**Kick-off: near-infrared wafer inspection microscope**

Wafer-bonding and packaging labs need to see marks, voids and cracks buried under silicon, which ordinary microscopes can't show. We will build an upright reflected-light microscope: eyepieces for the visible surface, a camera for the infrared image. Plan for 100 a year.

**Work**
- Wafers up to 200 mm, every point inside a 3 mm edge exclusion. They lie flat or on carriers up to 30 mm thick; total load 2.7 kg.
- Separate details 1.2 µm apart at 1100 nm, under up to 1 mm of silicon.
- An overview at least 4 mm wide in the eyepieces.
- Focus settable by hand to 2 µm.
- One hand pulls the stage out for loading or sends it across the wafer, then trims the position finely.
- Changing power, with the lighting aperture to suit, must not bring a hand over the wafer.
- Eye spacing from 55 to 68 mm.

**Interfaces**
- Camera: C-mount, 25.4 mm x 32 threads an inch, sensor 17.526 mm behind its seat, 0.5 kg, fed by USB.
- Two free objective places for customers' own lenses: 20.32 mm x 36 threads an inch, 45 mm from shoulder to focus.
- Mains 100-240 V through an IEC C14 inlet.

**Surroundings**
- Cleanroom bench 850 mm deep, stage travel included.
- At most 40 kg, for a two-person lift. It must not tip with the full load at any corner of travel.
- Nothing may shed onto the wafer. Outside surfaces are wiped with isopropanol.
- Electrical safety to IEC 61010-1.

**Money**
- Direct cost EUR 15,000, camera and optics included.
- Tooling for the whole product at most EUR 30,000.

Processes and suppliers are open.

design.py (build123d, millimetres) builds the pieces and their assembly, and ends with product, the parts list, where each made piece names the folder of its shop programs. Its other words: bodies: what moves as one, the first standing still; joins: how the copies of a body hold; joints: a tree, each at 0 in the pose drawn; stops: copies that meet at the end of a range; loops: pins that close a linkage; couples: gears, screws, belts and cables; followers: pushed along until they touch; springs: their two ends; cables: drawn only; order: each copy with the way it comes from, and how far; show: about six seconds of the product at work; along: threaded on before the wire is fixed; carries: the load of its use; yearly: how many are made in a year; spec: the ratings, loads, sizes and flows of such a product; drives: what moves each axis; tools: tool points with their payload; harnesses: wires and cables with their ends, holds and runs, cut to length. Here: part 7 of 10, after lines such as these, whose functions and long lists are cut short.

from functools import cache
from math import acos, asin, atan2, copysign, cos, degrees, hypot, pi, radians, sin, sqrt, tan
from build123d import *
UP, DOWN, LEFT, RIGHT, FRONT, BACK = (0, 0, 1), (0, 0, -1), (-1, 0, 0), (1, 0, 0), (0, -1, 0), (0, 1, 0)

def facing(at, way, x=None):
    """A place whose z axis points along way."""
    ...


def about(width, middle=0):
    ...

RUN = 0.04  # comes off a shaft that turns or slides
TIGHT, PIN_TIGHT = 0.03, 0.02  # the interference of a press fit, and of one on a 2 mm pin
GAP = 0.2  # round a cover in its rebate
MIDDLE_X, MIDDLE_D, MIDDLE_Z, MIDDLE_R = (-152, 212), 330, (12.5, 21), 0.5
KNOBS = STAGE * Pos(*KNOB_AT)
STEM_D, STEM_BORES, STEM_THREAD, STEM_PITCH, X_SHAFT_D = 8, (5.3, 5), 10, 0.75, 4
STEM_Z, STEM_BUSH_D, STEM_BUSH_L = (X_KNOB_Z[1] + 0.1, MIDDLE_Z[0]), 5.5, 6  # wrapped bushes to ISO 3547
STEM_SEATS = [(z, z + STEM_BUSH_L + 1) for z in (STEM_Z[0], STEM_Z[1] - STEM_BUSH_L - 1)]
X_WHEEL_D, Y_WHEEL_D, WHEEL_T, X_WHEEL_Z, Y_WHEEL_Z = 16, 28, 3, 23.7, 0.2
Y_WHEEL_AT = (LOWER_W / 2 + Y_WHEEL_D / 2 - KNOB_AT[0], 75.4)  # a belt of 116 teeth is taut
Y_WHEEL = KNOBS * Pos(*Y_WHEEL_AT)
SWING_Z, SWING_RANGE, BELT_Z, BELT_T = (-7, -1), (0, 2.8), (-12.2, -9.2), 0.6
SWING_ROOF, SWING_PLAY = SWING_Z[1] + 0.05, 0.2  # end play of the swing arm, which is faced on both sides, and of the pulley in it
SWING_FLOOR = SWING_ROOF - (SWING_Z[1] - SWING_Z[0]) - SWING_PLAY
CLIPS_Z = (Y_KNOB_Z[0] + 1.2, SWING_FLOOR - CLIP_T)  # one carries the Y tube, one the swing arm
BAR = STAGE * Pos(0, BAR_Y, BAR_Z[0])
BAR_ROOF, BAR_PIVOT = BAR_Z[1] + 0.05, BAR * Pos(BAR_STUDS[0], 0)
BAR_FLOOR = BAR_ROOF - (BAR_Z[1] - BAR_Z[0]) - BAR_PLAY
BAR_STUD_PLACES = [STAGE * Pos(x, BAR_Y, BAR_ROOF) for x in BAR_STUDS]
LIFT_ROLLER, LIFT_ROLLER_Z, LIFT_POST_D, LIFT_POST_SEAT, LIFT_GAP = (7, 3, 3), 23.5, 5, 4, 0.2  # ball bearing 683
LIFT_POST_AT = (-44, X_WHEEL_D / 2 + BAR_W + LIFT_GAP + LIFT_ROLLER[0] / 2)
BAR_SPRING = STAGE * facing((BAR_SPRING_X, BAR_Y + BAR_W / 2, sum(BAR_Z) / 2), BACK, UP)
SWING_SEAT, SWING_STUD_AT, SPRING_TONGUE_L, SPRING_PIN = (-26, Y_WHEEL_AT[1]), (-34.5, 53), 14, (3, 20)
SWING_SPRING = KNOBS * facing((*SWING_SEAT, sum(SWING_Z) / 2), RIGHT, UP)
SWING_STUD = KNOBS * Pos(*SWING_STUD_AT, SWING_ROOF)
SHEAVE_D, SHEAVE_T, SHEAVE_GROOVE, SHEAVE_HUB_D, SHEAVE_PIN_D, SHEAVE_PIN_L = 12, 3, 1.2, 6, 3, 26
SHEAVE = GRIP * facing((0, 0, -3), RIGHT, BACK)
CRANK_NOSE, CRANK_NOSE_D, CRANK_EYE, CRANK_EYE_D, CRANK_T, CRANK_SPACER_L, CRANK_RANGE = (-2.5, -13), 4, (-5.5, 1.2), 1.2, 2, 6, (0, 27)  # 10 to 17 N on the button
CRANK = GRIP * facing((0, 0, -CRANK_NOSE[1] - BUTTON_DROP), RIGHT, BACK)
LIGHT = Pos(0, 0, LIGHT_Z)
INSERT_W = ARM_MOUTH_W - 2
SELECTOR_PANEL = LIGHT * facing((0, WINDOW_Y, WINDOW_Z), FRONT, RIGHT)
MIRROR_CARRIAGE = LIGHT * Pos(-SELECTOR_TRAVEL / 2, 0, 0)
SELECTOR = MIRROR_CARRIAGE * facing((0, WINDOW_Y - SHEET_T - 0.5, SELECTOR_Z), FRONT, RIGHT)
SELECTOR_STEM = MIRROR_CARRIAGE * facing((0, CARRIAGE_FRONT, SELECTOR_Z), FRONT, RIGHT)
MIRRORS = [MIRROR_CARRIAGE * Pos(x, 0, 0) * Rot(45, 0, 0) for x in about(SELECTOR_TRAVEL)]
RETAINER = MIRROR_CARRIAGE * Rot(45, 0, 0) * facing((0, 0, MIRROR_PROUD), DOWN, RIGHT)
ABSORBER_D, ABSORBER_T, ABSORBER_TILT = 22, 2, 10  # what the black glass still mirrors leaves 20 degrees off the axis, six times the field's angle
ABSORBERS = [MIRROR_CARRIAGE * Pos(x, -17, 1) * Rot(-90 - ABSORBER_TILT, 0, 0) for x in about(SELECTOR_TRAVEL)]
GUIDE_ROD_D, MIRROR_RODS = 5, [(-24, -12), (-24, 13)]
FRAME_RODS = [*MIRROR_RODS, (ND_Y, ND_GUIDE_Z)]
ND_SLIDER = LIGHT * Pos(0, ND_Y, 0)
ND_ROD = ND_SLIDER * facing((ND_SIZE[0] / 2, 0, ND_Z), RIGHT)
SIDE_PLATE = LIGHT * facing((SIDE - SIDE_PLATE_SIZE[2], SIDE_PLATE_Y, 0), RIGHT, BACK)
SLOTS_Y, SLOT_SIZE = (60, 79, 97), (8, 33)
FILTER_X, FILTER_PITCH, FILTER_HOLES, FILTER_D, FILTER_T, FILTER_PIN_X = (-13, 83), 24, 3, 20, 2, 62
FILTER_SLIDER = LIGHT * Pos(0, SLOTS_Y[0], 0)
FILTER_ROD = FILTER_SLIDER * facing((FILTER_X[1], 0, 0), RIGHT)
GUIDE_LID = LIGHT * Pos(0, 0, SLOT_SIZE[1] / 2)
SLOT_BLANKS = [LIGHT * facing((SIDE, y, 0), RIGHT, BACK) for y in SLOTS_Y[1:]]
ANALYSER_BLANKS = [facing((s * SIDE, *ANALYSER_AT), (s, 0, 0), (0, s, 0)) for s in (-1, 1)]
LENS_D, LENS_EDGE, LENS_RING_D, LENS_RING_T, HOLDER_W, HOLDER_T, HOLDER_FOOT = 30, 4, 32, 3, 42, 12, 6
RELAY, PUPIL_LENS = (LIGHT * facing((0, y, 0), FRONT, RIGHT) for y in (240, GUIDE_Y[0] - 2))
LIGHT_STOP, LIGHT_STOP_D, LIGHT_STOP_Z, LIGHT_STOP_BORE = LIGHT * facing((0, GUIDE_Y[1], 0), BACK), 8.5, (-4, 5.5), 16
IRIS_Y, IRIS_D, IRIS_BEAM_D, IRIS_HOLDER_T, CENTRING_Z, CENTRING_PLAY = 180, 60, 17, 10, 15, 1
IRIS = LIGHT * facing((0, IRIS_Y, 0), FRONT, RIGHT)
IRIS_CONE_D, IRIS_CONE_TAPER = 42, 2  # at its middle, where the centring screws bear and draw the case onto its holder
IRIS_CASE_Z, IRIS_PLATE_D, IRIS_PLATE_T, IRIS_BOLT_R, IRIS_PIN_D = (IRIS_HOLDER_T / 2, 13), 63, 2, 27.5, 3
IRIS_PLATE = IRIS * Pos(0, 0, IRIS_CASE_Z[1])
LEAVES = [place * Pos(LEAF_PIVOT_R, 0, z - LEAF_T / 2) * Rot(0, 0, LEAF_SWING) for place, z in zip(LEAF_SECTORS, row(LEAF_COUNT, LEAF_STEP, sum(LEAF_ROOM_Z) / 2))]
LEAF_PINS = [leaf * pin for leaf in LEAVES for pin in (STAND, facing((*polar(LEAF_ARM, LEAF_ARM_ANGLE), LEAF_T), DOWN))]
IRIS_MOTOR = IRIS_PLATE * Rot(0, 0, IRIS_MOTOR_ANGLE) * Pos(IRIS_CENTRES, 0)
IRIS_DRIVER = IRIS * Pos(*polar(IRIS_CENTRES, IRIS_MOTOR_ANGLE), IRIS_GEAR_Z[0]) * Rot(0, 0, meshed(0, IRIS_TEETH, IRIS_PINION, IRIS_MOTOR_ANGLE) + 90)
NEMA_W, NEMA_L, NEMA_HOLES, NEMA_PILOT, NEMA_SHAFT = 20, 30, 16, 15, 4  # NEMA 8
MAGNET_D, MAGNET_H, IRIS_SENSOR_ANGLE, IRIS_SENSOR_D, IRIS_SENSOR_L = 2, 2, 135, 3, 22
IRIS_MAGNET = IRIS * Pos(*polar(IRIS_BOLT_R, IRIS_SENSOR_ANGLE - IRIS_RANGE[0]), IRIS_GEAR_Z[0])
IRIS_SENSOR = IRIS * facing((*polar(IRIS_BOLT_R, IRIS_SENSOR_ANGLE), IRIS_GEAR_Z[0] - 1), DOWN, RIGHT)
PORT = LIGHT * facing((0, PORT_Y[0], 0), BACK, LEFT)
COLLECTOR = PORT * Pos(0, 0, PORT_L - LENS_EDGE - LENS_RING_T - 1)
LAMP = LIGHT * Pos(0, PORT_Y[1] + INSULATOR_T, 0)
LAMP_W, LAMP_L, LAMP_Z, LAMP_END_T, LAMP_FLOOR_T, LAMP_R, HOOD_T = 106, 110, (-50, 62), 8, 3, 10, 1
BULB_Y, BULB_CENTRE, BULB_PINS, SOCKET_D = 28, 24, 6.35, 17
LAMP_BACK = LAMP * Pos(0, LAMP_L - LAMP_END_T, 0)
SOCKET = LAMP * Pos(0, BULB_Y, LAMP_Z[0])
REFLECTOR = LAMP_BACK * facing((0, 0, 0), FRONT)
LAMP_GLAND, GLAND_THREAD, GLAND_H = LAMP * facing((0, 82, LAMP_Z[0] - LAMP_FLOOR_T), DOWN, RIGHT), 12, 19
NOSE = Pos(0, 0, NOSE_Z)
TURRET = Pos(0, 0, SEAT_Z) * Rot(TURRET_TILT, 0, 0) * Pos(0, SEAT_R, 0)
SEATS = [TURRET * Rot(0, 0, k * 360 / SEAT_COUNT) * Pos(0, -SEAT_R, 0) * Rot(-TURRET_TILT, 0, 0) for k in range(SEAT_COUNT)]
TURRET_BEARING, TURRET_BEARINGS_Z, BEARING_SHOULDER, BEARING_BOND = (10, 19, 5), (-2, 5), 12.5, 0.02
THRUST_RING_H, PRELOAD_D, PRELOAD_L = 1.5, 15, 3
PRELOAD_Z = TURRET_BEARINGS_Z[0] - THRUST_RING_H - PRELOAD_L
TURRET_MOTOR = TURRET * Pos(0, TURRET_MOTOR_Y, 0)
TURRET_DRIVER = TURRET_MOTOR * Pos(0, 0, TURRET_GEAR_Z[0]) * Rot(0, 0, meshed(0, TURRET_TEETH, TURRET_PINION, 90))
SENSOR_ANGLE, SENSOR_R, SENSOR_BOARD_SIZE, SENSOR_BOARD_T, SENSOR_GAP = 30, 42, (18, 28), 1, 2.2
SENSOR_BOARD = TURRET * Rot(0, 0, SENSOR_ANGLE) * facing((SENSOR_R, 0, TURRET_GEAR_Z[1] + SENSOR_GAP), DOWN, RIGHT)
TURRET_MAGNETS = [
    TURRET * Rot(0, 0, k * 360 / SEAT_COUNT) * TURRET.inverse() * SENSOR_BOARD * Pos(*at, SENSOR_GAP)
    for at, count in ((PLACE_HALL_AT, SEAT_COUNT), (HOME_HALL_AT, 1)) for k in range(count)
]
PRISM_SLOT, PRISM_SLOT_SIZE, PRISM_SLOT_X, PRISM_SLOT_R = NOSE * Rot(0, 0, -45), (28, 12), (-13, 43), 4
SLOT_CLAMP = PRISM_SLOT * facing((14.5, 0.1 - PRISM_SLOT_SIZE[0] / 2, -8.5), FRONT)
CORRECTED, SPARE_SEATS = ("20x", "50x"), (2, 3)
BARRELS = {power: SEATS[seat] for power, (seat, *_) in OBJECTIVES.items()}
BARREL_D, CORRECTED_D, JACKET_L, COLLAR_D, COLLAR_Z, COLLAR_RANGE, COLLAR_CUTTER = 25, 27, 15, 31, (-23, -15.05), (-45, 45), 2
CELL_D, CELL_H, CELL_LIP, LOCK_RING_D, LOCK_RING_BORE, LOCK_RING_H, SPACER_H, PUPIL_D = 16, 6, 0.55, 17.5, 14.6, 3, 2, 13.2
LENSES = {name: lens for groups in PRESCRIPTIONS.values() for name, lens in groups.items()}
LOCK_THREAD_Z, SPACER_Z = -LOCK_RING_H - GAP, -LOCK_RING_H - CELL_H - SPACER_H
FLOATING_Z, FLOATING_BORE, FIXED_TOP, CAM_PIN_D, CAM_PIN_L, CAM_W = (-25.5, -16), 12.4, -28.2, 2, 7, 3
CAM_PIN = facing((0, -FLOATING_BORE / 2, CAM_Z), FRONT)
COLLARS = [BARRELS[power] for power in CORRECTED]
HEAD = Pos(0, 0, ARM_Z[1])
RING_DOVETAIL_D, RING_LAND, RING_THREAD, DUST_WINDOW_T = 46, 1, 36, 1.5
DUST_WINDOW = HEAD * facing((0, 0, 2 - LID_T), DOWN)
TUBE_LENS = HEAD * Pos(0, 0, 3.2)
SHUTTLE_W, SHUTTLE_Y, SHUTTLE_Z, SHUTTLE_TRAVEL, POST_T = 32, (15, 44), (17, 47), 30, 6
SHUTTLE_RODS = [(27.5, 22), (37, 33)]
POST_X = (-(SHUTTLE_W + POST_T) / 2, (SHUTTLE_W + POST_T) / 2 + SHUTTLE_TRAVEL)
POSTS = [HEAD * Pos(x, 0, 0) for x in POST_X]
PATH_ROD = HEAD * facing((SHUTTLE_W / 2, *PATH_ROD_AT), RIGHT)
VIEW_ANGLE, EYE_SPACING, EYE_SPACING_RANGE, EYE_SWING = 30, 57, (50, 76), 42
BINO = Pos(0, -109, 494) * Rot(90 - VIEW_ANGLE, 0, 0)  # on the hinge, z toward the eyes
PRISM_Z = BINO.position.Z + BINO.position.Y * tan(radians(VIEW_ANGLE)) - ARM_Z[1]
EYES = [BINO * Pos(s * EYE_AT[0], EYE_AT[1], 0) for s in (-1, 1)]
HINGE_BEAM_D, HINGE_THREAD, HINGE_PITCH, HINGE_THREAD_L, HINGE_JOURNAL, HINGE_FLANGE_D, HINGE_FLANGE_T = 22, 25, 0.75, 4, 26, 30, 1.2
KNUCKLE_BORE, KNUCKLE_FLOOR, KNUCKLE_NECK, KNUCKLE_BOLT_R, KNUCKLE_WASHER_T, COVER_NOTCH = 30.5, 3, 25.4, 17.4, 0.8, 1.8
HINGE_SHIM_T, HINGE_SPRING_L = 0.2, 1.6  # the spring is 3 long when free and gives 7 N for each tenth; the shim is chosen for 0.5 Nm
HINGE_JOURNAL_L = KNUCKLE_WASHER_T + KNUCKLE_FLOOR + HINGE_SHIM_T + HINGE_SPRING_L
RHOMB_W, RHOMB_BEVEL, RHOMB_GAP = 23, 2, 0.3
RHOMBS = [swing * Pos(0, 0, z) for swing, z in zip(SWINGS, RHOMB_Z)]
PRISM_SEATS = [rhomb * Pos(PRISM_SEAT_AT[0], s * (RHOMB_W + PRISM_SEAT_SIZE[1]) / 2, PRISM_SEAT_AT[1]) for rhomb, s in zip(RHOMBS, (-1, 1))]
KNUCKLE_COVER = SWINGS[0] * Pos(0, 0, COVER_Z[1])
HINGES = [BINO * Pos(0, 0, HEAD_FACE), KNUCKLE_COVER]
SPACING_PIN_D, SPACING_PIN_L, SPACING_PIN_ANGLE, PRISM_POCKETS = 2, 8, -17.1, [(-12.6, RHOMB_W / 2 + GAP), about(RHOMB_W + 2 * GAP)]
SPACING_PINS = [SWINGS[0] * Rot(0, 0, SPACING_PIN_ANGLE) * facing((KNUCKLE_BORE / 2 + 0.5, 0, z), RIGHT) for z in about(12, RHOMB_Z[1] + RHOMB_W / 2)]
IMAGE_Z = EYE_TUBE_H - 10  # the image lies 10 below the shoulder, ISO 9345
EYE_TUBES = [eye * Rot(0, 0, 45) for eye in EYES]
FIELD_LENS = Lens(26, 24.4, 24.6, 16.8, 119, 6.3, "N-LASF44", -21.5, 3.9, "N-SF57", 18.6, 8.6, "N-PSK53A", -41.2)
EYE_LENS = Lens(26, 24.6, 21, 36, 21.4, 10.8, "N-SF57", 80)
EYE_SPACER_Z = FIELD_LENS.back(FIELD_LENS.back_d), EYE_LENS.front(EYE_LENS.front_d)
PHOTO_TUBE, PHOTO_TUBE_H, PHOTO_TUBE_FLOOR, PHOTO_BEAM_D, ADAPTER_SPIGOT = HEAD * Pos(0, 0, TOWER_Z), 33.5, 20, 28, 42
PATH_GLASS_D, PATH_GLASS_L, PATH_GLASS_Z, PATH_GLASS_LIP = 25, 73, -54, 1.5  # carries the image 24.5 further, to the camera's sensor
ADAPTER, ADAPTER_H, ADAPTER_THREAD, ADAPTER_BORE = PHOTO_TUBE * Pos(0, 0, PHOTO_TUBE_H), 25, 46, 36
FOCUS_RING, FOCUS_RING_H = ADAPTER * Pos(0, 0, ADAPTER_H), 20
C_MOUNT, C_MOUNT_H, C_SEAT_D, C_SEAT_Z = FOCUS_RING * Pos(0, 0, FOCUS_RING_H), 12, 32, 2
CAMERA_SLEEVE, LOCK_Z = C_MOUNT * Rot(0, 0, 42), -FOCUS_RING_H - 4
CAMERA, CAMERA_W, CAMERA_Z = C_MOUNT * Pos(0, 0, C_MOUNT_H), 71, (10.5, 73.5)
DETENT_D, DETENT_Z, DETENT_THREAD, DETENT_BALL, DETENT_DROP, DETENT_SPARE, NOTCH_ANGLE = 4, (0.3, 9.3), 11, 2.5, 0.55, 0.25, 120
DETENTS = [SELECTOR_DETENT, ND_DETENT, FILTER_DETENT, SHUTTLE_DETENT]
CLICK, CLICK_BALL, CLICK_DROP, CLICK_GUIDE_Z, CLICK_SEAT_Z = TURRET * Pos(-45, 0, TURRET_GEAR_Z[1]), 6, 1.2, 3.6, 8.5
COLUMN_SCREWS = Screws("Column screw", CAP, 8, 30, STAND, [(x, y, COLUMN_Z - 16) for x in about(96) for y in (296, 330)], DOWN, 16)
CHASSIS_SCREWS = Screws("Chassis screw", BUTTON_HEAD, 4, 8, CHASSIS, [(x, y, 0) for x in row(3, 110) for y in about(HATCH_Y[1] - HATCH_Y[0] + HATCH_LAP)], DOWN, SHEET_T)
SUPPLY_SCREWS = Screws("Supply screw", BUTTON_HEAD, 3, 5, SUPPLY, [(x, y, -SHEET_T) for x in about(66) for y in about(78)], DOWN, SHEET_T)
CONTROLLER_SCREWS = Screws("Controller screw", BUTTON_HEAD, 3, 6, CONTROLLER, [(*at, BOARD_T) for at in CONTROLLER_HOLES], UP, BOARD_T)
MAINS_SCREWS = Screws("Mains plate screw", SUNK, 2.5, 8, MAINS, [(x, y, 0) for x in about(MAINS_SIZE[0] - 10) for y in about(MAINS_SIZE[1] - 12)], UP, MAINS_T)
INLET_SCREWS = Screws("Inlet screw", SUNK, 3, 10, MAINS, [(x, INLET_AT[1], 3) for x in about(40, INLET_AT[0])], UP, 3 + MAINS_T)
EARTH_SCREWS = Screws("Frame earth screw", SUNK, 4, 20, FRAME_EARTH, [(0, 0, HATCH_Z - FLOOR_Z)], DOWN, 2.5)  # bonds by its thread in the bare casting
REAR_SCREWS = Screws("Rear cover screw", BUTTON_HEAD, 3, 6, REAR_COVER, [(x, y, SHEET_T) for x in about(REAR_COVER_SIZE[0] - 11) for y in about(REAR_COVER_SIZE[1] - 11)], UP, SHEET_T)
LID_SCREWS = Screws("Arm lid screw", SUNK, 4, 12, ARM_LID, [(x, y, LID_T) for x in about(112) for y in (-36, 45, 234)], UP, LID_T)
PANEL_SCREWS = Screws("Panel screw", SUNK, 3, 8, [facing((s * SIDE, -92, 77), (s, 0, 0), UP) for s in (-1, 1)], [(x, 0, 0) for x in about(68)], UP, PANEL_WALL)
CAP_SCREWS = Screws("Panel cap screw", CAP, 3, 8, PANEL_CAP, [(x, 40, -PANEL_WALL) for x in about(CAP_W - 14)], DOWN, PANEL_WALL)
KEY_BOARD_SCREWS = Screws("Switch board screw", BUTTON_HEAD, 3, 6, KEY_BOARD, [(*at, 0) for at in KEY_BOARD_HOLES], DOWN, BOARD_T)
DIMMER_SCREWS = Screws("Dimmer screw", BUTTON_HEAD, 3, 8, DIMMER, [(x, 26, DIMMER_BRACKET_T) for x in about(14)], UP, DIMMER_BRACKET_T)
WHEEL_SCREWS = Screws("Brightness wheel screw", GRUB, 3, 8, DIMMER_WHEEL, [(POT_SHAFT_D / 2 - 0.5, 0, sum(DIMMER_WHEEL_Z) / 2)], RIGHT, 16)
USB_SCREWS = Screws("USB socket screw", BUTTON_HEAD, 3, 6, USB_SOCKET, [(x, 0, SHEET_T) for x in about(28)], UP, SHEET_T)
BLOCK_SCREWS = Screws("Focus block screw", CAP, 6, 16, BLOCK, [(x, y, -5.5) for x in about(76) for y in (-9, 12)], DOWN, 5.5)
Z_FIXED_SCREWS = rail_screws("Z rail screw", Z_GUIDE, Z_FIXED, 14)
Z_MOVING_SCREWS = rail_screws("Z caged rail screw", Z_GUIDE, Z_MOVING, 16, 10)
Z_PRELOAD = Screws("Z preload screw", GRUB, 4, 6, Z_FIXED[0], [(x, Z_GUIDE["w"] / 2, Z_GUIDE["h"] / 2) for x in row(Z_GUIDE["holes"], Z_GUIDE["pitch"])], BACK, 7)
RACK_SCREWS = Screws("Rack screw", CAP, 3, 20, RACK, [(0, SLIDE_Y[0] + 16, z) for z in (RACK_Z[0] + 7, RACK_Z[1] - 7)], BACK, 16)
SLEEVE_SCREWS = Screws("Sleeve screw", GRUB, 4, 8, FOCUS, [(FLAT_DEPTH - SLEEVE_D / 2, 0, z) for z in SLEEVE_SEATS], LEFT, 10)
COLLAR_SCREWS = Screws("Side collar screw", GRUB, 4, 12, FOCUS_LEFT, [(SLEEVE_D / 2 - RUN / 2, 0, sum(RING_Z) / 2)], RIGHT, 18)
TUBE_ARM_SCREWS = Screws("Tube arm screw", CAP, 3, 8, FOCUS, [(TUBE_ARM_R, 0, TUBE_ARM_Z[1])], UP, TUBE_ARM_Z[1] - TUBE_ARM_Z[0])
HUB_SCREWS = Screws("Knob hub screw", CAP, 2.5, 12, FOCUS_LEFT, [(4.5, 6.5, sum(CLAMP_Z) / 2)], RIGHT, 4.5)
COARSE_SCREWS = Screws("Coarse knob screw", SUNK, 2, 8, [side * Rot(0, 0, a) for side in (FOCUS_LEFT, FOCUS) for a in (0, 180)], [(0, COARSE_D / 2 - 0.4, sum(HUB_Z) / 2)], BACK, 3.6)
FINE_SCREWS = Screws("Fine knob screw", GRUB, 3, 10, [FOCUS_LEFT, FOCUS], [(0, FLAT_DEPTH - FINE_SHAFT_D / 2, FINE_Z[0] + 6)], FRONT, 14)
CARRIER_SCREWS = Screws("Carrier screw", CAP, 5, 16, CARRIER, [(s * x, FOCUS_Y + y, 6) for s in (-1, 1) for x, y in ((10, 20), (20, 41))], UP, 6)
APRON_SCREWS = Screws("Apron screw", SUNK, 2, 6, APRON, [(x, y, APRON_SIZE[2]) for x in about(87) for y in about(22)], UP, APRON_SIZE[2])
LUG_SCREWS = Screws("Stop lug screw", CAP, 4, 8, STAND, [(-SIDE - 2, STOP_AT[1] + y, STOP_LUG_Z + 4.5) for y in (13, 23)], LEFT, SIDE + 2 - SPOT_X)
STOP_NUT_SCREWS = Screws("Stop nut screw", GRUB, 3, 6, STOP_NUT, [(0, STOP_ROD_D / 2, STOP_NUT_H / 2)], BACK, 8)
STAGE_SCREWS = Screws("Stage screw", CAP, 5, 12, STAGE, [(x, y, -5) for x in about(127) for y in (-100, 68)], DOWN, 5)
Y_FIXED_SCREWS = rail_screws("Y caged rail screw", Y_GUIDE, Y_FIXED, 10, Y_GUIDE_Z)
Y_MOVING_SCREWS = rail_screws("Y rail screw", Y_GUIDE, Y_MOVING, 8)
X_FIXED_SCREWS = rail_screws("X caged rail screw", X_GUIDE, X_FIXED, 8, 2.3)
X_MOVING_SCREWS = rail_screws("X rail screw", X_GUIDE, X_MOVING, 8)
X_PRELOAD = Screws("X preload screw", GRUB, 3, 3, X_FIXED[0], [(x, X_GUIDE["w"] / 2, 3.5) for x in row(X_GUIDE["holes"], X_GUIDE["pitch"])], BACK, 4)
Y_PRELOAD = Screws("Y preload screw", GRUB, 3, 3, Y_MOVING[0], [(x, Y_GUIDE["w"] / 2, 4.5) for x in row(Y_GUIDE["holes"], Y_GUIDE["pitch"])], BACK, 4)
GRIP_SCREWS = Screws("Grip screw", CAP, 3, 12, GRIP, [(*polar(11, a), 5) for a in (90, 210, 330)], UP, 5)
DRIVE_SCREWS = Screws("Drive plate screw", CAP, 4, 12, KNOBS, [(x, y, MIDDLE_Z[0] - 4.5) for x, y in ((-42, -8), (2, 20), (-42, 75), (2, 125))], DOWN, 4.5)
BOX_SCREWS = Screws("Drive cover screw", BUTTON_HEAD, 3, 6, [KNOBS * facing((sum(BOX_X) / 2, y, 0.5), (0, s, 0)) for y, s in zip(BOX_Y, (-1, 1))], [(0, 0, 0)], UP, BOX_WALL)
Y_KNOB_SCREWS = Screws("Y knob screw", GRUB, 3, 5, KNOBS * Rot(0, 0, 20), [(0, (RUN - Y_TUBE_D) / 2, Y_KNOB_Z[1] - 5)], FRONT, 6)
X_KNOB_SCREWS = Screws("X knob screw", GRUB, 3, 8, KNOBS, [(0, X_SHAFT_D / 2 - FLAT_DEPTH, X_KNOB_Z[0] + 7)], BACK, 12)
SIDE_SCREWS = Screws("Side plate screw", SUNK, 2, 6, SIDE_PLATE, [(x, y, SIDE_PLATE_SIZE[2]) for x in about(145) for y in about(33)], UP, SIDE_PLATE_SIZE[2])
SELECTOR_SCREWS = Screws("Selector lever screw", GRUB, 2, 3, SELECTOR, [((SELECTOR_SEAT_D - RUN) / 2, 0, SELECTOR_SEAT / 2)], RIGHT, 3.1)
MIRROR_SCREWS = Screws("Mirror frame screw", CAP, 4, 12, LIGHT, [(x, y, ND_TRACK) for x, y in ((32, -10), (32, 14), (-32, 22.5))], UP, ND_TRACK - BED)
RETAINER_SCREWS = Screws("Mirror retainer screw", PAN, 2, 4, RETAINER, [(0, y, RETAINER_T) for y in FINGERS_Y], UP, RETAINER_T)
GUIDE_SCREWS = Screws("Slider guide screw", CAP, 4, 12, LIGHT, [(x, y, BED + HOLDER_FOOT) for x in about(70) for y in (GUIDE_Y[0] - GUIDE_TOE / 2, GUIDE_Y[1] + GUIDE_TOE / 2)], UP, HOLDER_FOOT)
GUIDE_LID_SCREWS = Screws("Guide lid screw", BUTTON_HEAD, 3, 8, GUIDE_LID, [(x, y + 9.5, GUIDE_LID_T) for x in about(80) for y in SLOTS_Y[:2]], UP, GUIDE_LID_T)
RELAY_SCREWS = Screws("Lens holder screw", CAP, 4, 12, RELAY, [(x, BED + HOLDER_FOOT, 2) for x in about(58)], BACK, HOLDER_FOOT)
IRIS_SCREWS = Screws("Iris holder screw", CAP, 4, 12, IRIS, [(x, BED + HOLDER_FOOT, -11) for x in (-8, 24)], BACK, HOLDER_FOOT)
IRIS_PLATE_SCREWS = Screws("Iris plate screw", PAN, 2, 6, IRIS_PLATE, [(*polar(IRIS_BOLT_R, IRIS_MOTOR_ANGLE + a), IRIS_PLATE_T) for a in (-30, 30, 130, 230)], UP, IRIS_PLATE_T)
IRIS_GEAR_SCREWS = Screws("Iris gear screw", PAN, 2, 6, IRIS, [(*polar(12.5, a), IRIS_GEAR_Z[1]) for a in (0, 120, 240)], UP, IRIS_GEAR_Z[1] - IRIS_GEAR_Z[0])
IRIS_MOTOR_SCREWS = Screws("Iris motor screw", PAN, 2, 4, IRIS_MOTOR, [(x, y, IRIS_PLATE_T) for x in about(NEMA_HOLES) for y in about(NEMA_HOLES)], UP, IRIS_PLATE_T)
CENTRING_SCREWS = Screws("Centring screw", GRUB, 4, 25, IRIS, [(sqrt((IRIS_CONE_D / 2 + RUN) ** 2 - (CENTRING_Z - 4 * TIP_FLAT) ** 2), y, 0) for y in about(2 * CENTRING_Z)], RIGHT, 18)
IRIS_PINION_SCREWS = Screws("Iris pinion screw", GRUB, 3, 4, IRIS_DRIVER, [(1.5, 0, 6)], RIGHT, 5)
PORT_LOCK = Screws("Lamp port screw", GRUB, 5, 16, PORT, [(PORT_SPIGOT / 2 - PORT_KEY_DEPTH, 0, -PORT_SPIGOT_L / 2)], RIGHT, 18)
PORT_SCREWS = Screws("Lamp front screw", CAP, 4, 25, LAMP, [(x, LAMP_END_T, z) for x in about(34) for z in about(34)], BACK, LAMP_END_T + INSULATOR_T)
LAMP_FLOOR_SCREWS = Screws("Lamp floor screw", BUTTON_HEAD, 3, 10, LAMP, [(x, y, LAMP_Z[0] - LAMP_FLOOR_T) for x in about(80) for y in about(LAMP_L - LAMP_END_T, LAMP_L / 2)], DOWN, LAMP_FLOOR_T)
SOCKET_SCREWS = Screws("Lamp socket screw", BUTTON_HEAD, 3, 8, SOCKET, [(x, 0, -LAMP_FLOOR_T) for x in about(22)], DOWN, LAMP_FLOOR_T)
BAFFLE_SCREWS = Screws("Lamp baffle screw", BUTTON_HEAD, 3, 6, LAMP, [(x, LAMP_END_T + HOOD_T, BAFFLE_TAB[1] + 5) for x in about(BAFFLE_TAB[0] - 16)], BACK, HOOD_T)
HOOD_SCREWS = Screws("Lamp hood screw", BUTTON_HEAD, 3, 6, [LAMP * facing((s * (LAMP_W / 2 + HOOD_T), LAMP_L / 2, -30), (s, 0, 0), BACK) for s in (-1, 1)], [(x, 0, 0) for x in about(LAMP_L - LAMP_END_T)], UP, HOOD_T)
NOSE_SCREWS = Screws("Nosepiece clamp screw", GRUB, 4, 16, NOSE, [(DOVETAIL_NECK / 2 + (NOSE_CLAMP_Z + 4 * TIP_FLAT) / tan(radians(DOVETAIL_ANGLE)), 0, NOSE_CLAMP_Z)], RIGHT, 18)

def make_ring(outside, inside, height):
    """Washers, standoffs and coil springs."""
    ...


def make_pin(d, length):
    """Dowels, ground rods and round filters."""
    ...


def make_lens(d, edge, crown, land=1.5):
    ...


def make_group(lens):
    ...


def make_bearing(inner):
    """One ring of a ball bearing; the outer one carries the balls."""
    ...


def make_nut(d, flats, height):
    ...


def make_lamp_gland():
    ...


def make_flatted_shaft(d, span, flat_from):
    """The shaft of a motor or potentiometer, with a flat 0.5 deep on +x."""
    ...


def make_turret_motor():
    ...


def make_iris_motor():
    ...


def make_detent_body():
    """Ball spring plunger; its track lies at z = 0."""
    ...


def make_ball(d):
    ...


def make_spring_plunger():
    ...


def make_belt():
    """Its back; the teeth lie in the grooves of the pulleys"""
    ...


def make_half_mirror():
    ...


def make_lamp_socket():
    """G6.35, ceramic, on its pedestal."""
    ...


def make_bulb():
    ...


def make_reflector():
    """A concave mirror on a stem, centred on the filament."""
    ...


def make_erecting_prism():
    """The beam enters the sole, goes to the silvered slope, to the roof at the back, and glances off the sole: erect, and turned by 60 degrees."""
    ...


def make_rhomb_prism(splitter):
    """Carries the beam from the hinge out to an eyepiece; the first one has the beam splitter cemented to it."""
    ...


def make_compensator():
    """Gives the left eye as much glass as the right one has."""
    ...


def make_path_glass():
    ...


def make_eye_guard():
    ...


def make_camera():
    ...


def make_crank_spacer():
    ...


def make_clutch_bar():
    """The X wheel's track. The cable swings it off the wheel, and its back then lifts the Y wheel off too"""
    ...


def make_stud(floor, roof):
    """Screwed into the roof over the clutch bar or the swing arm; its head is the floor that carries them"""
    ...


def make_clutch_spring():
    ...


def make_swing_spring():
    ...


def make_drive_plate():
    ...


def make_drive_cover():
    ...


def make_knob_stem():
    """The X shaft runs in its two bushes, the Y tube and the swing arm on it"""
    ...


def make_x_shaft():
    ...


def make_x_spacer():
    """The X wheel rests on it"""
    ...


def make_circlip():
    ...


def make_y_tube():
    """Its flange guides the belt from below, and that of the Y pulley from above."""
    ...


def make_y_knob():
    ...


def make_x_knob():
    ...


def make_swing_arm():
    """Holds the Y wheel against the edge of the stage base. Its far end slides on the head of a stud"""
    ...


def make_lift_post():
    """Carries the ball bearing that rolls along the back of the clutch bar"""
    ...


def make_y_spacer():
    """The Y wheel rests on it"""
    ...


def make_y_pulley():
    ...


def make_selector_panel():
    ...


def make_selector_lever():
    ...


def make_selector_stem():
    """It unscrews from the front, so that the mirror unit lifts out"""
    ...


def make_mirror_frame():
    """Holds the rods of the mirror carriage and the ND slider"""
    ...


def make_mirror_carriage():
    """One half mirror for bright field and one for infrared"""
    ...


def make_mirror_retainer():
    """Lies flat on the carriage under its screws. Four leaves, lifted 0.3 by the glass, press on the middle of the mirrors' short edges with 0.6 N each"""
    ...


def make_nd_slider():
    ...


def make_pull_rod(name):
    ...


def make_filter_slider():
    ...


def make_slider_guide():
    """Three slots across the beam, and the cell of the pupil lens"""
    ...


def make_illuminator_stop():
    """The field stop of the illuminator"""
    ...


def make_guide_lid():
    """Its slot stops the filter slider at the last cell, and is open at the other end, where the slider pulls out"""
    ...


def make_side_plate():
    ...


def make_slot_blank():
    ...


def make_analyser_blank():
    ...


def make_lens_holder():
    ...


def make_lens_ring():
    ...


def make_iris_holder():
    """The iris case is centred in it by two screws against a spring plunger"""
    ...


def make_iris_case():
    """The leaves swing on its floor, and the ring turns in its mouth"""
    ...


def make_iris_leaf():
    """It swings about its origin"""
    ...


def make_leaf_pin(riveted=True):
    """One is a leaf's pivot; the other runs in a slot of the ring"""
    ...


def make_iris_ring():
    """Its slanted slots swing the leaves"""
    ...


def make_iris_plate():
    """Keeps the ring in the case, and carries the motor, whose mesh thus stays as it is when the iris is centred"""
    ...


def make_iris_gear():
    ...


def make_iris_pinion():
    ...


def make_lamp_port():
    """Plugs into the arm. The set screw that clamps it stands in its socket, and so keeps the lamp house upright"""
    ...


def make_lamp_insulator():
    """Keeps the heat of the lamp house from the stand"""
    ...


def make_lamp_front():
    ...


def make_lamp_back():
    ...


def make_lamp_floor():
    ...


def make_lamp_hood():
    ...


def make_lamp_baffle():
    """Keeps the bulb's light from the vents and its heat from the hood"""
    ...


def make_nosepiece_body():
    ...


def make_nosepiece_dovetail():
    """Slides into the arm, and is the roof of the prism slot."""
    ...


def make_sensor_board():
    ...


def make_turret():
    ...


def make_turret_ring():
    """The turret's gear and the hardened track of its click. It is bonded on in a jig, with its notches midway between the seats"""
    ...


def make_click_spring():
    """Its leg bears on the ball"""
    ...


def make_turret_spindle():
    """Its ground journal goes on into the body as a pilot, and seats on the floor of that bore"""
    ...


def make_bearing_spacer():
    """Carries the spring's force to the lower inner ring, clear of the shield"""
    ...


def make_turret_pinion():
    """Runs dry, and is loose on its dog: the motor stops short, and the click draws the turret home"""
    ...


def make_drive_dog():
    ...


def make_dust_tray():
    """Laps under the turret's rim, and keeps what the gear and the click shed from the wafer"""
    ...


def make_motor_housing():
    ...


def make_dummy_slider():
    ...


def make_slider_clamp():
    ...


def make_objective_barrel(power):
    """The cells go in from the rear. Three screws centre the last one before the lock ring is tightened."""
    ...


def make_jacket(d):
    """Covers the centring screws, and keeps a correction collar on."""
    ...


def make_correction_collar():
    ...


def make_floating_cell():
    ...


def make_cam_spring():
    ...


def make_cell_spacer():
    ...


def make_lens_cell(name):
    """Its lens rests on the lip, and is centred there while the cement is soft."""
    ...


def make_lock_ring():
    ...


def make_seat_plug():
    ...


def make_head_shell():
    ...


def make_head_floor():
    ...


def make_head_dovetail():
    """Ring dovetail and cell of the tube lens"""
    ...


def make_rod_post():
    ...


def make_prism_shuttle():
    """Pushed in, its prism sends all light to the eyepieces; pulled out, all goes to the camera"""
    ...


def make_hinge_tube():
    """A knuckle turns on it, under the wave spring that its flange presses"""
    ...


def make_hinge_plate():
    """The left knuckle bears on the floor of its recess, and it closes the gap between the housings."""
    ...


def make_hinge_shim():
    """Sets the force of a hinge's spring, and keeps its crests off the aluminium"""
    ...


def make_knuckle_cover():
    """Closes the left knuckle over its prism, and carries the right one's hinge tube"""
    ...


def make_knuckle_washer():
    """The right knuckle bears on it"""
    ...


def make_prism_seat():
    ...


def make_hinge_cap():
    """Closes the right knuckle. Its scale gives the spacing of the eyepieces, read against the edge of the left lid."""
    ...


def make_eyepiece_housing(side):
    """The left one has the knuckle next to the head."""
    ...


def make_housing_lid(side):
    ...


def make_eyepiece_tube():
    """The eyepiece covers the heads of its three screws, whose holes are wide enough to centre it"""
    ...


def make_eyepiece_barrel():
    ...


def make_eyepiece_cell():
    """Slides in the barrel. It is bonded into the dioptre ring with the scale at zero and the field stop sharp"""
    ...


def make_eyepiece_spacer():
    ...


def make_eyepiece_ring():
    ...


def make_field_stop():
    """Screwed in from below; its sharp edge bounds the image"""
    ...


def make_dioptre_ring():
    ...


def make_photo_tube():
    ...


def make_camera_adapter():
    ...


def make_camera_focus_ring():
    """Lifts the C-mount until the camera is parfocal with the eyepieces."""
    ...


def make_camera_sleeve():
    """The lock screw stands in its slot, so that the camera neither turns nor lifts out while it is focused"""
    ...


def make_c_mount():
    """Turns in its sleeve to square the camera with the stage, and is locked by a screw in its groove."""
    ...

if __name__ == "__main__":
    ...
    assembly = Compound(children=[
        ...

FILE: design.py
        *[CRANK * Pos(0, 0, z) * make_crank_spacer() for z in about(CRANK_T + CRANK_SPACER_L + 0.1, -CRANK_SPACER_L / 2)],  # Crank spacer
        *[place * Pos(0, 0, -SHEAVE_PIN_L / 2) * make_pin(SHEAVE_PIN_D, SHEAVE_PIN_L) for place in (SHEAVE, CRANK)],  # Sheave pin
        BAR * make_clutch_bar(),  # Clutch bar-1
        *[place * make_stud(BAR_FLOOR, BAR_ROOF) for place in BAR_STUD_PLACES],  # Bar stud
        BAR_SPRING * make_clutch_spring(),  # Clutch spring-1
        SWING_SPRING * make_swing_spring(),  # Swing spring-1
        KNOBS * make_drive_plate(),  # Drive plate-1
        KNOBS * make_drive_cover(),  # Drive cover-1
        KNOBS * make_knob_stem(),  # Knob stem-1
        *[KNOBS * Pos(0, 0, (sum(seat) - STEM_BUSH_L) / 2) * make_ring(STEM_BUSH_D + TIGHT, X_SHAFT_D, STEM_BUSH_L) for seat in STEM_SEATS],  # Stem bush
        KNOBS * make_x_shaft(),  # X shaft-1
        KNOBS * Pos(0, 0, MIDDLE_Z[0]) * make_x_spacer(),  # X spacer-1
        KNOBS * Pos(0, 0, X_WHEEL_Z) * make_ring(X_WHEEL_D, X_SHAFT_D, WHEEL_T),  # X wheel-1
        KNOBS * make_x_knob(),  # X knob-1
        KNOBS * make_y_tube(),  # Y tube-1
        KNOBS * make_y_knob(),  # Y knob-1
        KNOBS * make_swing_arm(),  # Swing arm-1
        *[KNOBS * Pos(0, 0, z) * make_circlip() for z in CLIPS_Z],  # Stem circlip
        SWING_STUD * make_stud(SWING_FLOOR, SWING_ROOF),  # Swing stud-1
        SWING_SPRING * Pos(0, 0, SPRING_TONGUE_L - SPRING_PIN[1]) * make_pin(*SPRING_PIN),  # Swing dowel-1
        KNOBS * Pos(*LIFT_POST_AT) * make_lift_post(),  # Lift post-1
        KNOBS * Pos(*LIFT_POST_AT, LIFT_ROLLER_Z) * make_ring(*LIFT_ROLLER),  # Lift roller-1
        Y_WHEEL * Pos(0, 0, SWING_Z[1]) * make_y_spacer(),  # Y spacer-1
        Y_WHEEL * make_y_pulley(),  # Y pulley-1
        Y_WHEEL * Pos(0, 0, Y_WHEEL_Z) * make_ring(Y_WHEEL_D, X_SHAFT_D, WHEEL_T),  # Y wheel-1
        KNOBS * Pos(0, 0, BELT_Z[0]) * Rot(0, 0, degrees(atan2(Y_WHEEL_AT[1], Y_WHEEL_AT[0]))) * make_belt(),  # Y belt-1
        SELECTOR_PANEL * make_selector_panel(),  # Selector panel-1
        SELECTOR * make_selector_lever(),  # Selector lever-1
        SELECTOR_STEM * make_selector_stem(),  # Selector stem-1
        LIGHT * make_mirror_frame(),  # Mirror frame-1
        *[LIGHT * facing((-INSERT_W / 2, *at), RIGHT) * make_pin(GUIDE_ROD_D, INSERT_W) for at in FRAME_RODS],  # Mirror rod
        MIRROR_CARRIAGE * make_mirror_carriage(),  # Mirror carriage-1
        MIRRORS[0] * make_half_mirror(),  # Infrared half mirror-1
        MIRRORS[1] * make_half_mirror(),  # Visible half mirror-1
        RETAINER * make_mirror_retainer(),  # Mirror retainer-1
        *[place * make_pin(ABSORBER_D, ABSORBER_T) for place in ABSORBERS],  # Absorber
        ND_SLIDER * make_nd_slider(),  # ND slider-1
        ND_SLIDER * facing((0, 0, 0), BACK) * make_pin(FILTER_D, FILTER_T),  # ND filter-1
        ND_ROD * make_pull_rod("ND"),  # ND rod-1
        LIGHT * make_slider_guide(),  # Slider guide-1
        LIGHT_STOP * make_illuminator_stop(),  # Illuminator stop-1
        GUIDE_LID * make_guide_lid(),  # Guide lid-1
        FILTER_SLIDER * make_filter_slider(),  # Filter slider-1
        FILTER_SLIDER * facing((FILTER_PITCH, 0, 0), BACK) * make_pin(FILTER_D, FILTER_T),  # Band-pass filter-1
        FILTER_SLIDER * Pos(FILTER_PIN_X, 0, SLOT_SIZE[1] / 2 - 6) * make_pin(3, 8),  # Filter pin-1
        FILTER_ROD * make_pull_rod("Filter"),  # Filter rod-1
        SIDE_PLATE * make_side_plate(),  # Side plate-1
        *[place * make_slot_blank() for place in SLOT_BLANKS],  # Slot blank
        *[place * make_analyser_blank() for place in ANALYSER_BLANKS],  # Analyser blank
        PUPIL_LENS * make_lens(LENS_D, LENS_EDGE, 1.4),  # Pupil lens-1
        RELAY * make_lens_holder(),  # Lens holder-1
        RELAY * make_lens(LENS_D, LENS_EDGE, 0.9),  # Relay lens-1
        *[place * Pos(0, 0, LENS_EDGE) * make_lens_ring() for place in (PUPIL_LENS, RELAY, COLLECTOR, TUBE_LENS)],  # Lens ring
        IRIS * make_iris_holder(),  # Iris holder-1
        IRIS * make_iris_case(),  # Iris case-1
        IRIS * Pos(0, -IRIS_BOLT_R) * make_pin(IRIS_PIN_D, IRIS_HOLDER_T),  # Iris pin-1
        *[place * make_iris_leaf() for place in LEAVES],  # Iris leaf
        *[place * make_leaf_pin() for place in LEAF_PINS],  # Leaf pin
        IRIS * make_iris_ring(),  # Iris ring-1
        IRIS_PLATE * make_iris_plate(),  # Iris plate-1
        IRIS * facing((-IRIS_CONE_D / 2 - RUN, 0, 0), LEFT) * make_spring_plunger(),  # Iris plunger-1
        IRIS * make_iris_gear(),  # Iris gear-1
        IRIS_MAGNET * make_pin(MAGNET_D, MAGNET_H),  # Iris magnet-1
        IRIS_SENSOR * make_pin(IRIS_SENSOR_D, IRIS_SENSOR_L),  # Iris sensor-1
        IRIS_DRIVER * make_iris_pinion(),  # Iris pinion-1
        IRIS_MOTOR * make_iris_motor(),  # Iris motor-1
        IRIS_DRIVER * make_flatted_shaft(NEMA_SHAFT, (-12, 9), 0),  # Iris motor shaft-1
        PORT * make_lamp_port(),  # Lamp port-1
        COLLECTOR * make_lens(LENS_D, LENS_EDGE, 3.5),  # Collector lens-1
        PORT * make_lamp_insulator(),  # Lamp insulator-1
        LAMP * make_lamp_front(),  # Lamp front-1
        LAMP_BACK * make_lamp_back(),  # Lamp back-1
        LAMP * make_lamp_floor(),  # Lamp floor-1
        LAMP_GLAND * make_lamp_gland(),  # Lamp gland-1
        LAMP_GLAND * Pos(0, 0, -LAMP_FLOOR_T - 3) * make_nut(GLAND_THREAD, 15, 3),  # Lamp gland nut-1
        LAMP * make_lamp_baffle(),  # Lamp baffle-1
        LAMP * make_lamp_hood(),  # Lamp hood-1
        SOCKET * make_lamp_socket(),  # Lamp socket-1
        LAMP * Pos(0, BULB_Y, -BULB_CENTRE) * make_bulb(),  # Halogen bulb-1
        REFLECTOR * make_reflector(),  # Reflector-1
        NOSE * make_nosepiece_body(),  # Nosepiece body-1
        NOSE * make_nosepiece_dovetail(),  # Nosepiece dovetail-1
        TURRET * make_turret(),  # Turret-1
        TURRET * make_turret_ring(),  # Turret ring-1
        TURRET * make_dust_tray(),  # Dust tray-1
        *[place * make_pin(MAGNET_D, MAGNET_H) for place in TURRET_MAGNETS],  # Turret magnet
        SENSOR_BOARD * Pos(0, 0, -SENSOR_BOARD_T) * make_sensor_board(),  # Sensor board-1
        CLICK * Pos(0, 0, CLICK_BALL / 2 - CLICK_DROP) * make_ball(CLICK_BALL),  # Click ball-1
        CLICK * make_click_spring(),  # Click spring-1
        TURRET * make_turret_spindle(),  # Turret spindle-1
        *[TURRET * Pos(0, 0, z) * make_bearing(True) for z in TURRET_BEARINGS_Z],  # Turret bearing inner
        *[TURRET * Pos(0, 0, z) * make_bearing(False) for z in TURRET_BEARINGS_Z],  # Turret bearing outer
        TURRET * Pos(0, 0, PRELOAD_Z + PRELOAD_L) * make_bearing_spacer(),  # Bearing spacer-1
        TURRET * Pos(0, 0, PRELOAD_Z) * make_ring(PRELOAD_D, TURRET_BEARING[0] + 2 * GAP, PRELOAD_L),  # Bearing spring washer-1
        TURRET * make_motor_housing(),  # Motor housing-1
        TURRET_MOTOR * make_turret_motor(),  # Turret motor-1
        TURRET_DRIVER * make_flatted_shaft(3, (-11, 5), 0),  # Turret motor shaft-1
        TURRET_DRIVER * make_turret_pinion(),  # Turret pinion-1
        TURRET_DRIVER * make_drive_dog(),  # Drive dog-1
        PRISM_SLOT * make_dummy_slider(),  # Dummy slider-1
        SLOT_CLAMP * make_slider_clamp(),  # Slider clamp screw-1
        BARRELS["5x"] * make_objective_barrel("5x"),  # Barrel 5x-1
        BARRELS["5x"] * make_group(LENSES["Front lens 5x"]),  # Front lens 5x-1
        BARRELS["10x"] * make_objective_barrel("10x"),  # Barrel 10x-1
        BARRELS["10x"] * make_group(LENSES["Front lens 10x"]),  # Front lens 10x-1
        BARRELS["20x"] * make_objective_barrel("20x"),  # Barrel 20x-1
        BARRELS["20x"] * make_group(LENSES["Front lens 20x"]),  # Front lens 20x-1
        BARRELS["50x"] * make_objective_barrel("50x"),  # Barrel 50x-1
        BARRELS["50x"] * make_group(LENSES["Front lens 50x"]),  # Front lens 50x-1
        *[place * Pos(0, 0, -JACKET_L) * make_jacket(BARREL_D) for place in BARRELS.values() if place not in COLLARS],  # Plain jacket
        *[place * Pos(0, 0, -JACKET_L) * make_jacket(CORRECTED_D) for place in COLLARS],  # Collar jacket
        *[place * Rot(0, 0, -90) * make_correction_collar() for place in COLLARS],  # Correction collar
        *[place * make_floating_cell() for place in COLLARS],  # Floating cell
        BARRELS["20x"] * make_group(LENSES["Correction lens 20x"]),  # Correction lens 20x-1
        BARRELS["50x"] * make_group(LENSES["Correction lens 50x"]),  # Correction lens 50x-1
        *[place * CAM_PIN * make_pin(CAM_PIN_D, CAM_PIN_L) for place in COLLARS],  # Collar pin
        *[place * Pos(0, 0, FLOATING_Z[1]) * make_cam_spring() for place in COLLARS],  # Cam spring
        *[place * Pos(0, 0, SPACER_Z) * make_cell_spacer() for place in BARRELS.values()],  # Cell spacer
        BARRELS["5x"] * make_group(LENSES["Lens 5x A"]),  # Lens 5x A-1
        BARRELS["5x"] * make_lens_cell("Lens 5x A"),  # Lens cell 5x A-1
        BARRELS["5x"] * make_group(LENSES["Lens 5x B"]),  # Lens 5x B-1
        BARRELS["5x"] * make_lens_cell("Lens 5x B"),  # Lens cell 5x B-1
        BARRELS["5x"] * make_group(LENSES["Lens 5x C"]),  # Lens 5x C-1
        BARRELS["5x"] * make_lens_cell("Lens 5x C"),  # Lens cell 5x C-1
        BARRELS["10x"] * make_group(LENSES["Lens 10x A"]),  # Lens 10x A-1
        BARRELS["10x"] * make_lens_cell("Lens 10x A"),  # Lens cell 10x A-1
        BARRELS["10x"] * make_group(LENSES["Lens 10x B"]),  # Lens 10x B-1
        BARRELS["10x"] * make_lens_cell("Lens 10x B"),  # Lens cell 10x B-1
        BARRELS["10x"] * make_group(LENSES["Lens 10x C"]),  # Lens 10x C-1
        BARRELS["10x"] * make_lens_cell("Lens 10x C"),  # Lens cell 10x C-1
        BARRELS["10x"] * make_group(LENSES["Lens 10x D"]),  # Lens 10x D-1
        BARRELS["10x"] * make_lens_cell("Lens 10x D"),  # Lens cell 10x D-1
        BARRELS["20x"] * make_group(LENSES["Lens 20x A"]),  # Lens 20x A-1
        BARRELS["20x"] * make_lens_cell("Lens 20x A"),  # Lens cell 20x A-1
        BARRELS["20x"] * make_group(LENSES["Lens 20x B"]),  # Lens 20x B-1
        BARRELS["20x"] * make_lens_cell("Lens 20x B"),  # Lens cell 20x B-1
        BARRELS["50x"] * make_group(LENSES["Lens 50x A"]),  # Lens 50x A-1
        BARRELS["50x"] * make_lens_cell("Lens 50x A"),  # Lens cell 50x A-1
        BARRELS["50x"] * make_group(LENSES["Lens 50x B"]),  # Lens 50x B-1
        BARRELS["50x"] * make_lens_cell("Lens 50x B"),  # Lens cell 50x B-1
        BARRELS["50x"] * make_group(LENSES["Lens 50x C"]),  # Lens 50x C-1
        BARRELS["50x"] * make_lens_cell("Lens 50x C"),  # Lens cell 50x C-1
        *[place * Pos(0, 0, -LOCK_RING_H) * make_lock_ring() for place in BARRELS.values()],  # Lock ring
        *[SEATS[seat] * make_seat_plug() for seat in SPARE_SEATS],  # Seat plug
        HEAD * make_head_shell(),  # Head shell-1
        HEAD * make_head_floor(),  # Head floor-1
        HEAD * make_head_dovetail(),  # Head dovetail-1
        DUST_WINDOW * make_pin(LENS_D, DUST_WINDOW_T),  # Dust window-1
        TUBE_LENS * make_lens(LENS_D, LENS_EDGE, 0.44),  # Tube lens-1
        *[place * make_rod_post() for place in POSTS],  # Rod post
        *[HEAD * facing((POST_X[0] - POST_T / 2, *at), RIGHT) * make_pin(GUIDE_ROD_D, POST_X[1] - POST_X[0] + POST_T) for at in SHUTTLE_RODS],  # Shuttle rod
        HEAD * make_prism_shuttle(),  # Prism shuttle-1
        HEAD * Pos(0, 0, PRISM_Z) * make_erecting_prism(),  # Erecting prism-1
        PATH_ROD * make_pull_rod("Path"),  # Path rod-1
        *[place * make_hinge_tube() for place in HINGES],  # Hinge tube
        HINGES[0] * make_hinge_plate(),  # Hinge plate-1
        KNUCKLE_COVER * make_knuckle_cover(),  # Knuckle cover-1
        KNUCKLE_COVER * make_knuckle_washer(),  # Knuckle washer-1
        BINO * make_hinge_cap(),  # Hinge cap-1
        *[place * Pos(0, 0, KNUCKLE_WASHER_T + KNUCKLE_FLOOR) * make_hinge_shim() for place in HINGES],  # Hinge shim
        *[place * Pos(0, 0, HINGE_JOURNAL_L - HINGE_SPRING_L) * make_ring(HINGE_FLANGE_D, HINGE_JOURNAL + GAP, HINGE_SPRING_L) for place in HINGES],  # Hinge spring washer
        *[place * make_pin(SPACING_PIN_D, SPACING_PIN_L) for place in SPACING_PINS],  # Spacing pin
        BINO * make_eyepiece_housing(-1),  # Left housing-1
        BINO * make_eyepiece_housing(1),  # Right housing-1
        BINO * make_housing_lid(-1),  # Left housing lid-1
        BINO * make_housing_lid(1),  # Right housing lid-1
        RHOMBS[0] * make_rhomb_prism(True),  # Splitter prism-1
        RHOMBS[1] * make_rhomb_prism(False),  # Rhomb prism-1
        RHOMBS[0] * Pos(EYE_SWING, 0, RHOMB_W) * make_compensator(),  # Compensator-1
        *[place * make_prism_seat() for place in PRISM_SEATS],  # Prism seat
        *[place * make_eyepiece_tube() for place in EYE_TUBES],  # Eyepiece tube
        *[eye * make_eyepiece_barrel() for eye in EYES],  # Eyepiece barrel
        *[eye * make_eyepiece_cell() for eye in EYES],  # Eyepiece cell
        *[eye * make_group(FIELD_LENS) for eye in EYES],  # Field lens
        *[eye * Pos(0, 0, EYE_SPACER_Z[0]) * make_eyepiece_spacer() for eye in EYES],  # Eyepiece spacer
        *[eye * make_dioptre_ring() for eye in EYES],  # Dioptre ring
        *[eye * make_group(EYE_LENS) for eye in EYES],  # Eye lens
        *[eye * Pos(0, 0, EYE_LENS.rim) * make_eyepiece_ring() for eye in EYES],  # Eyepiece ring
        *[eye * facing((0, 0, IMAGE_Z), DOWN) * make_field_stop() for eye in EYES],  # Field stop
        *[eye * make_eye_guard() for eye in EYES],  # Eye guard
        PHOTO_TUBE * make_photo_tube(),
        PHOTO_TUBE * Pos(0, 0, PATH_GLASS_Z) * make_path_glass(),  # Path glass-1
        ADAPTER * make_camera_adapter(),  # Camera adapter-1
        FOCUS_RING * make_camera_focus_ring(),  # Camera focus ring-1
        CAMERA_SLEEVE * make_camera_sleeve(),  # Camera sleeve-1
        C_MOUNT * make_c_mount(),  # C-mount-1
        CAMERA * make_camera(),  # Camera-1
        *[place * make_detent_body() for place in DETENTS],  # Detent body
        *[place * Pos(0, 0, DETENT_BALL / 2 - DETENT_DROP) * make_ball(DETENT_BALL) for place in DETENTS],  # Detent ball
        *COLUMN_SCREWS.copies(),  # Column screw
        *CHASSIS_SCREWS.copies(),  # Chassis screw

        *SUPPLY_SCREWS.copies(),  # Supply screw
        *CONTROLLER_SCREWS.copies(),  # Controller screw
        *MAINS_SCREWS.copies(),  # Mains plate screw
        *INLET_SCREWS.copies(),  # Inlet screw
        *EARTH_SCREWS.copies(),  # Frame earth screw
        *REAR_SCREWS.copies(),  # Rear cover screw
        *LID_SCREWS.copies(),  # Arm lid screw
        *PANEL_SCREWS.copies(),  # Panel screw
        *CAP_SCREWS.copies(),  # Panel cap screw
        *KEY_BOARD_SCREWS.copies(),  # Switch board screw
        *DIMMER_SCREWS.copies(),  # Dimmer screw
        *WHEEL_SCREWS.copies(),  # Brightness wheel screw
        *USB_SCREWS.copies(),  # USB socket screw
        *BLOCK_SCREWS.copies(),  # Focus block screw
        *Z_FIXED_SCREWS.copies(),  # Z rail screw
        *Z_MOVING_SCREWS.copies(),  # Z caged rail screw
        *Z_PRELOAD.copies(),  # Z preload screw
        *RACK_SCREWS.copies(),  # Rack screw
        *SLEEVE_SCREWS.copies(),  # Sleeve screw
        *COLLAR_SCREWS.copies(),  # Side collar screw
        *TUBE_ARM_SCREWS.copies(),  # Tube arm screw
        *HUB_SCREWS.copies(),  # Knob hub screw
        *COARSE_SCREWS.copies(),  # Coarse knob screw
        *FINE_SCREWS.copies(),  # Fine knob screw
        *CARRIER_SCREWS.copies(),  # Carrier screw
        *APRON_SCREWS.copies(),  # Apron screw
        *LUG_SCREWS.copies(),  # Stop lug screw
        *STOP_NUT_SCREWS.copies(),  # Stop nut screw
        *STAGE_SCREWS.copies(),  # Stage screw
        *Y_FIXED_SCREWS.copies(),  # Y caged rail screw
        *Y_MOVING_SCREWS.copies(),  # Y rail screw
        *X_FIXED_SCREWS.copies(),  # X caged rail screw
        *X_MOVING_SCREWS.copies(),  # X rail screw
        *X_PRELOAD.copies(),  # X preload screw
        *Y_PRELOAD.copies(),  # Y preload screw
        *GRIP_SCREWS.copies(),  # Grip screw
        *DRIVE_SCREWS.copies(),  # Drive plate screw
        *BOX_SCREWS.copies(),  # Drive cover screw
        *Y_KNOB_SCREWS.copies(),  # Y knob screw
        *X_KNOB_SCREWS.copies(),  # X knob screw
        *SIDE_SCREWS.copies(),  # Side plate screw
        *SELECTOR_SCREWS.copies(),  # Selector lever screw
        *MIRROR_SCREWS.copies(),  # Mirror frame screw
        *RETAINER_SCREWS.copies(),  # Mirror retainer screw
        *GUIDE_SCREWS.copies(),  # Slider guide screw
        *GUIDE_LID_SCREWS.copies(),  # Guide lid screw
        *RELAY_SCREWS.copies(),  # Lens holder screw
        *IRIS_SCREWS.copies(),  # Iris holder screw
        *IRIS_PLATE_SCREWS.copies(),  # Iris plate screw
        *IRIS_GEAR_SCREWS.copies(),  # Iris gear screw
        *IRIS_MOTOR_SCREWS.copies(),  # Iris motor screw
        *CENTRING_SCREWS.copies(),  # Centring screw
        *IRIS_PINION_SCREWS.copies(),  # Iris pinion screw
        *PORT_LOCK.copies(),  # Lamp port screw
        *PORT_SCREWS.copies(),  # Lamp front screw
        *LAMP_FLOOR_SCREWS.copies(),  # Lamp floor screw
        *SOCKET_SCREWS.copies(),  # Lamp socket screw
        *BAFFLE_SCREWS.copies(),  # Lamp baffle screw
        *HOOD_SCREWS.copies(),  # Lamp hood screw
        *NOSE_SCREWS.copies(),  # Nosepiece clamp screw
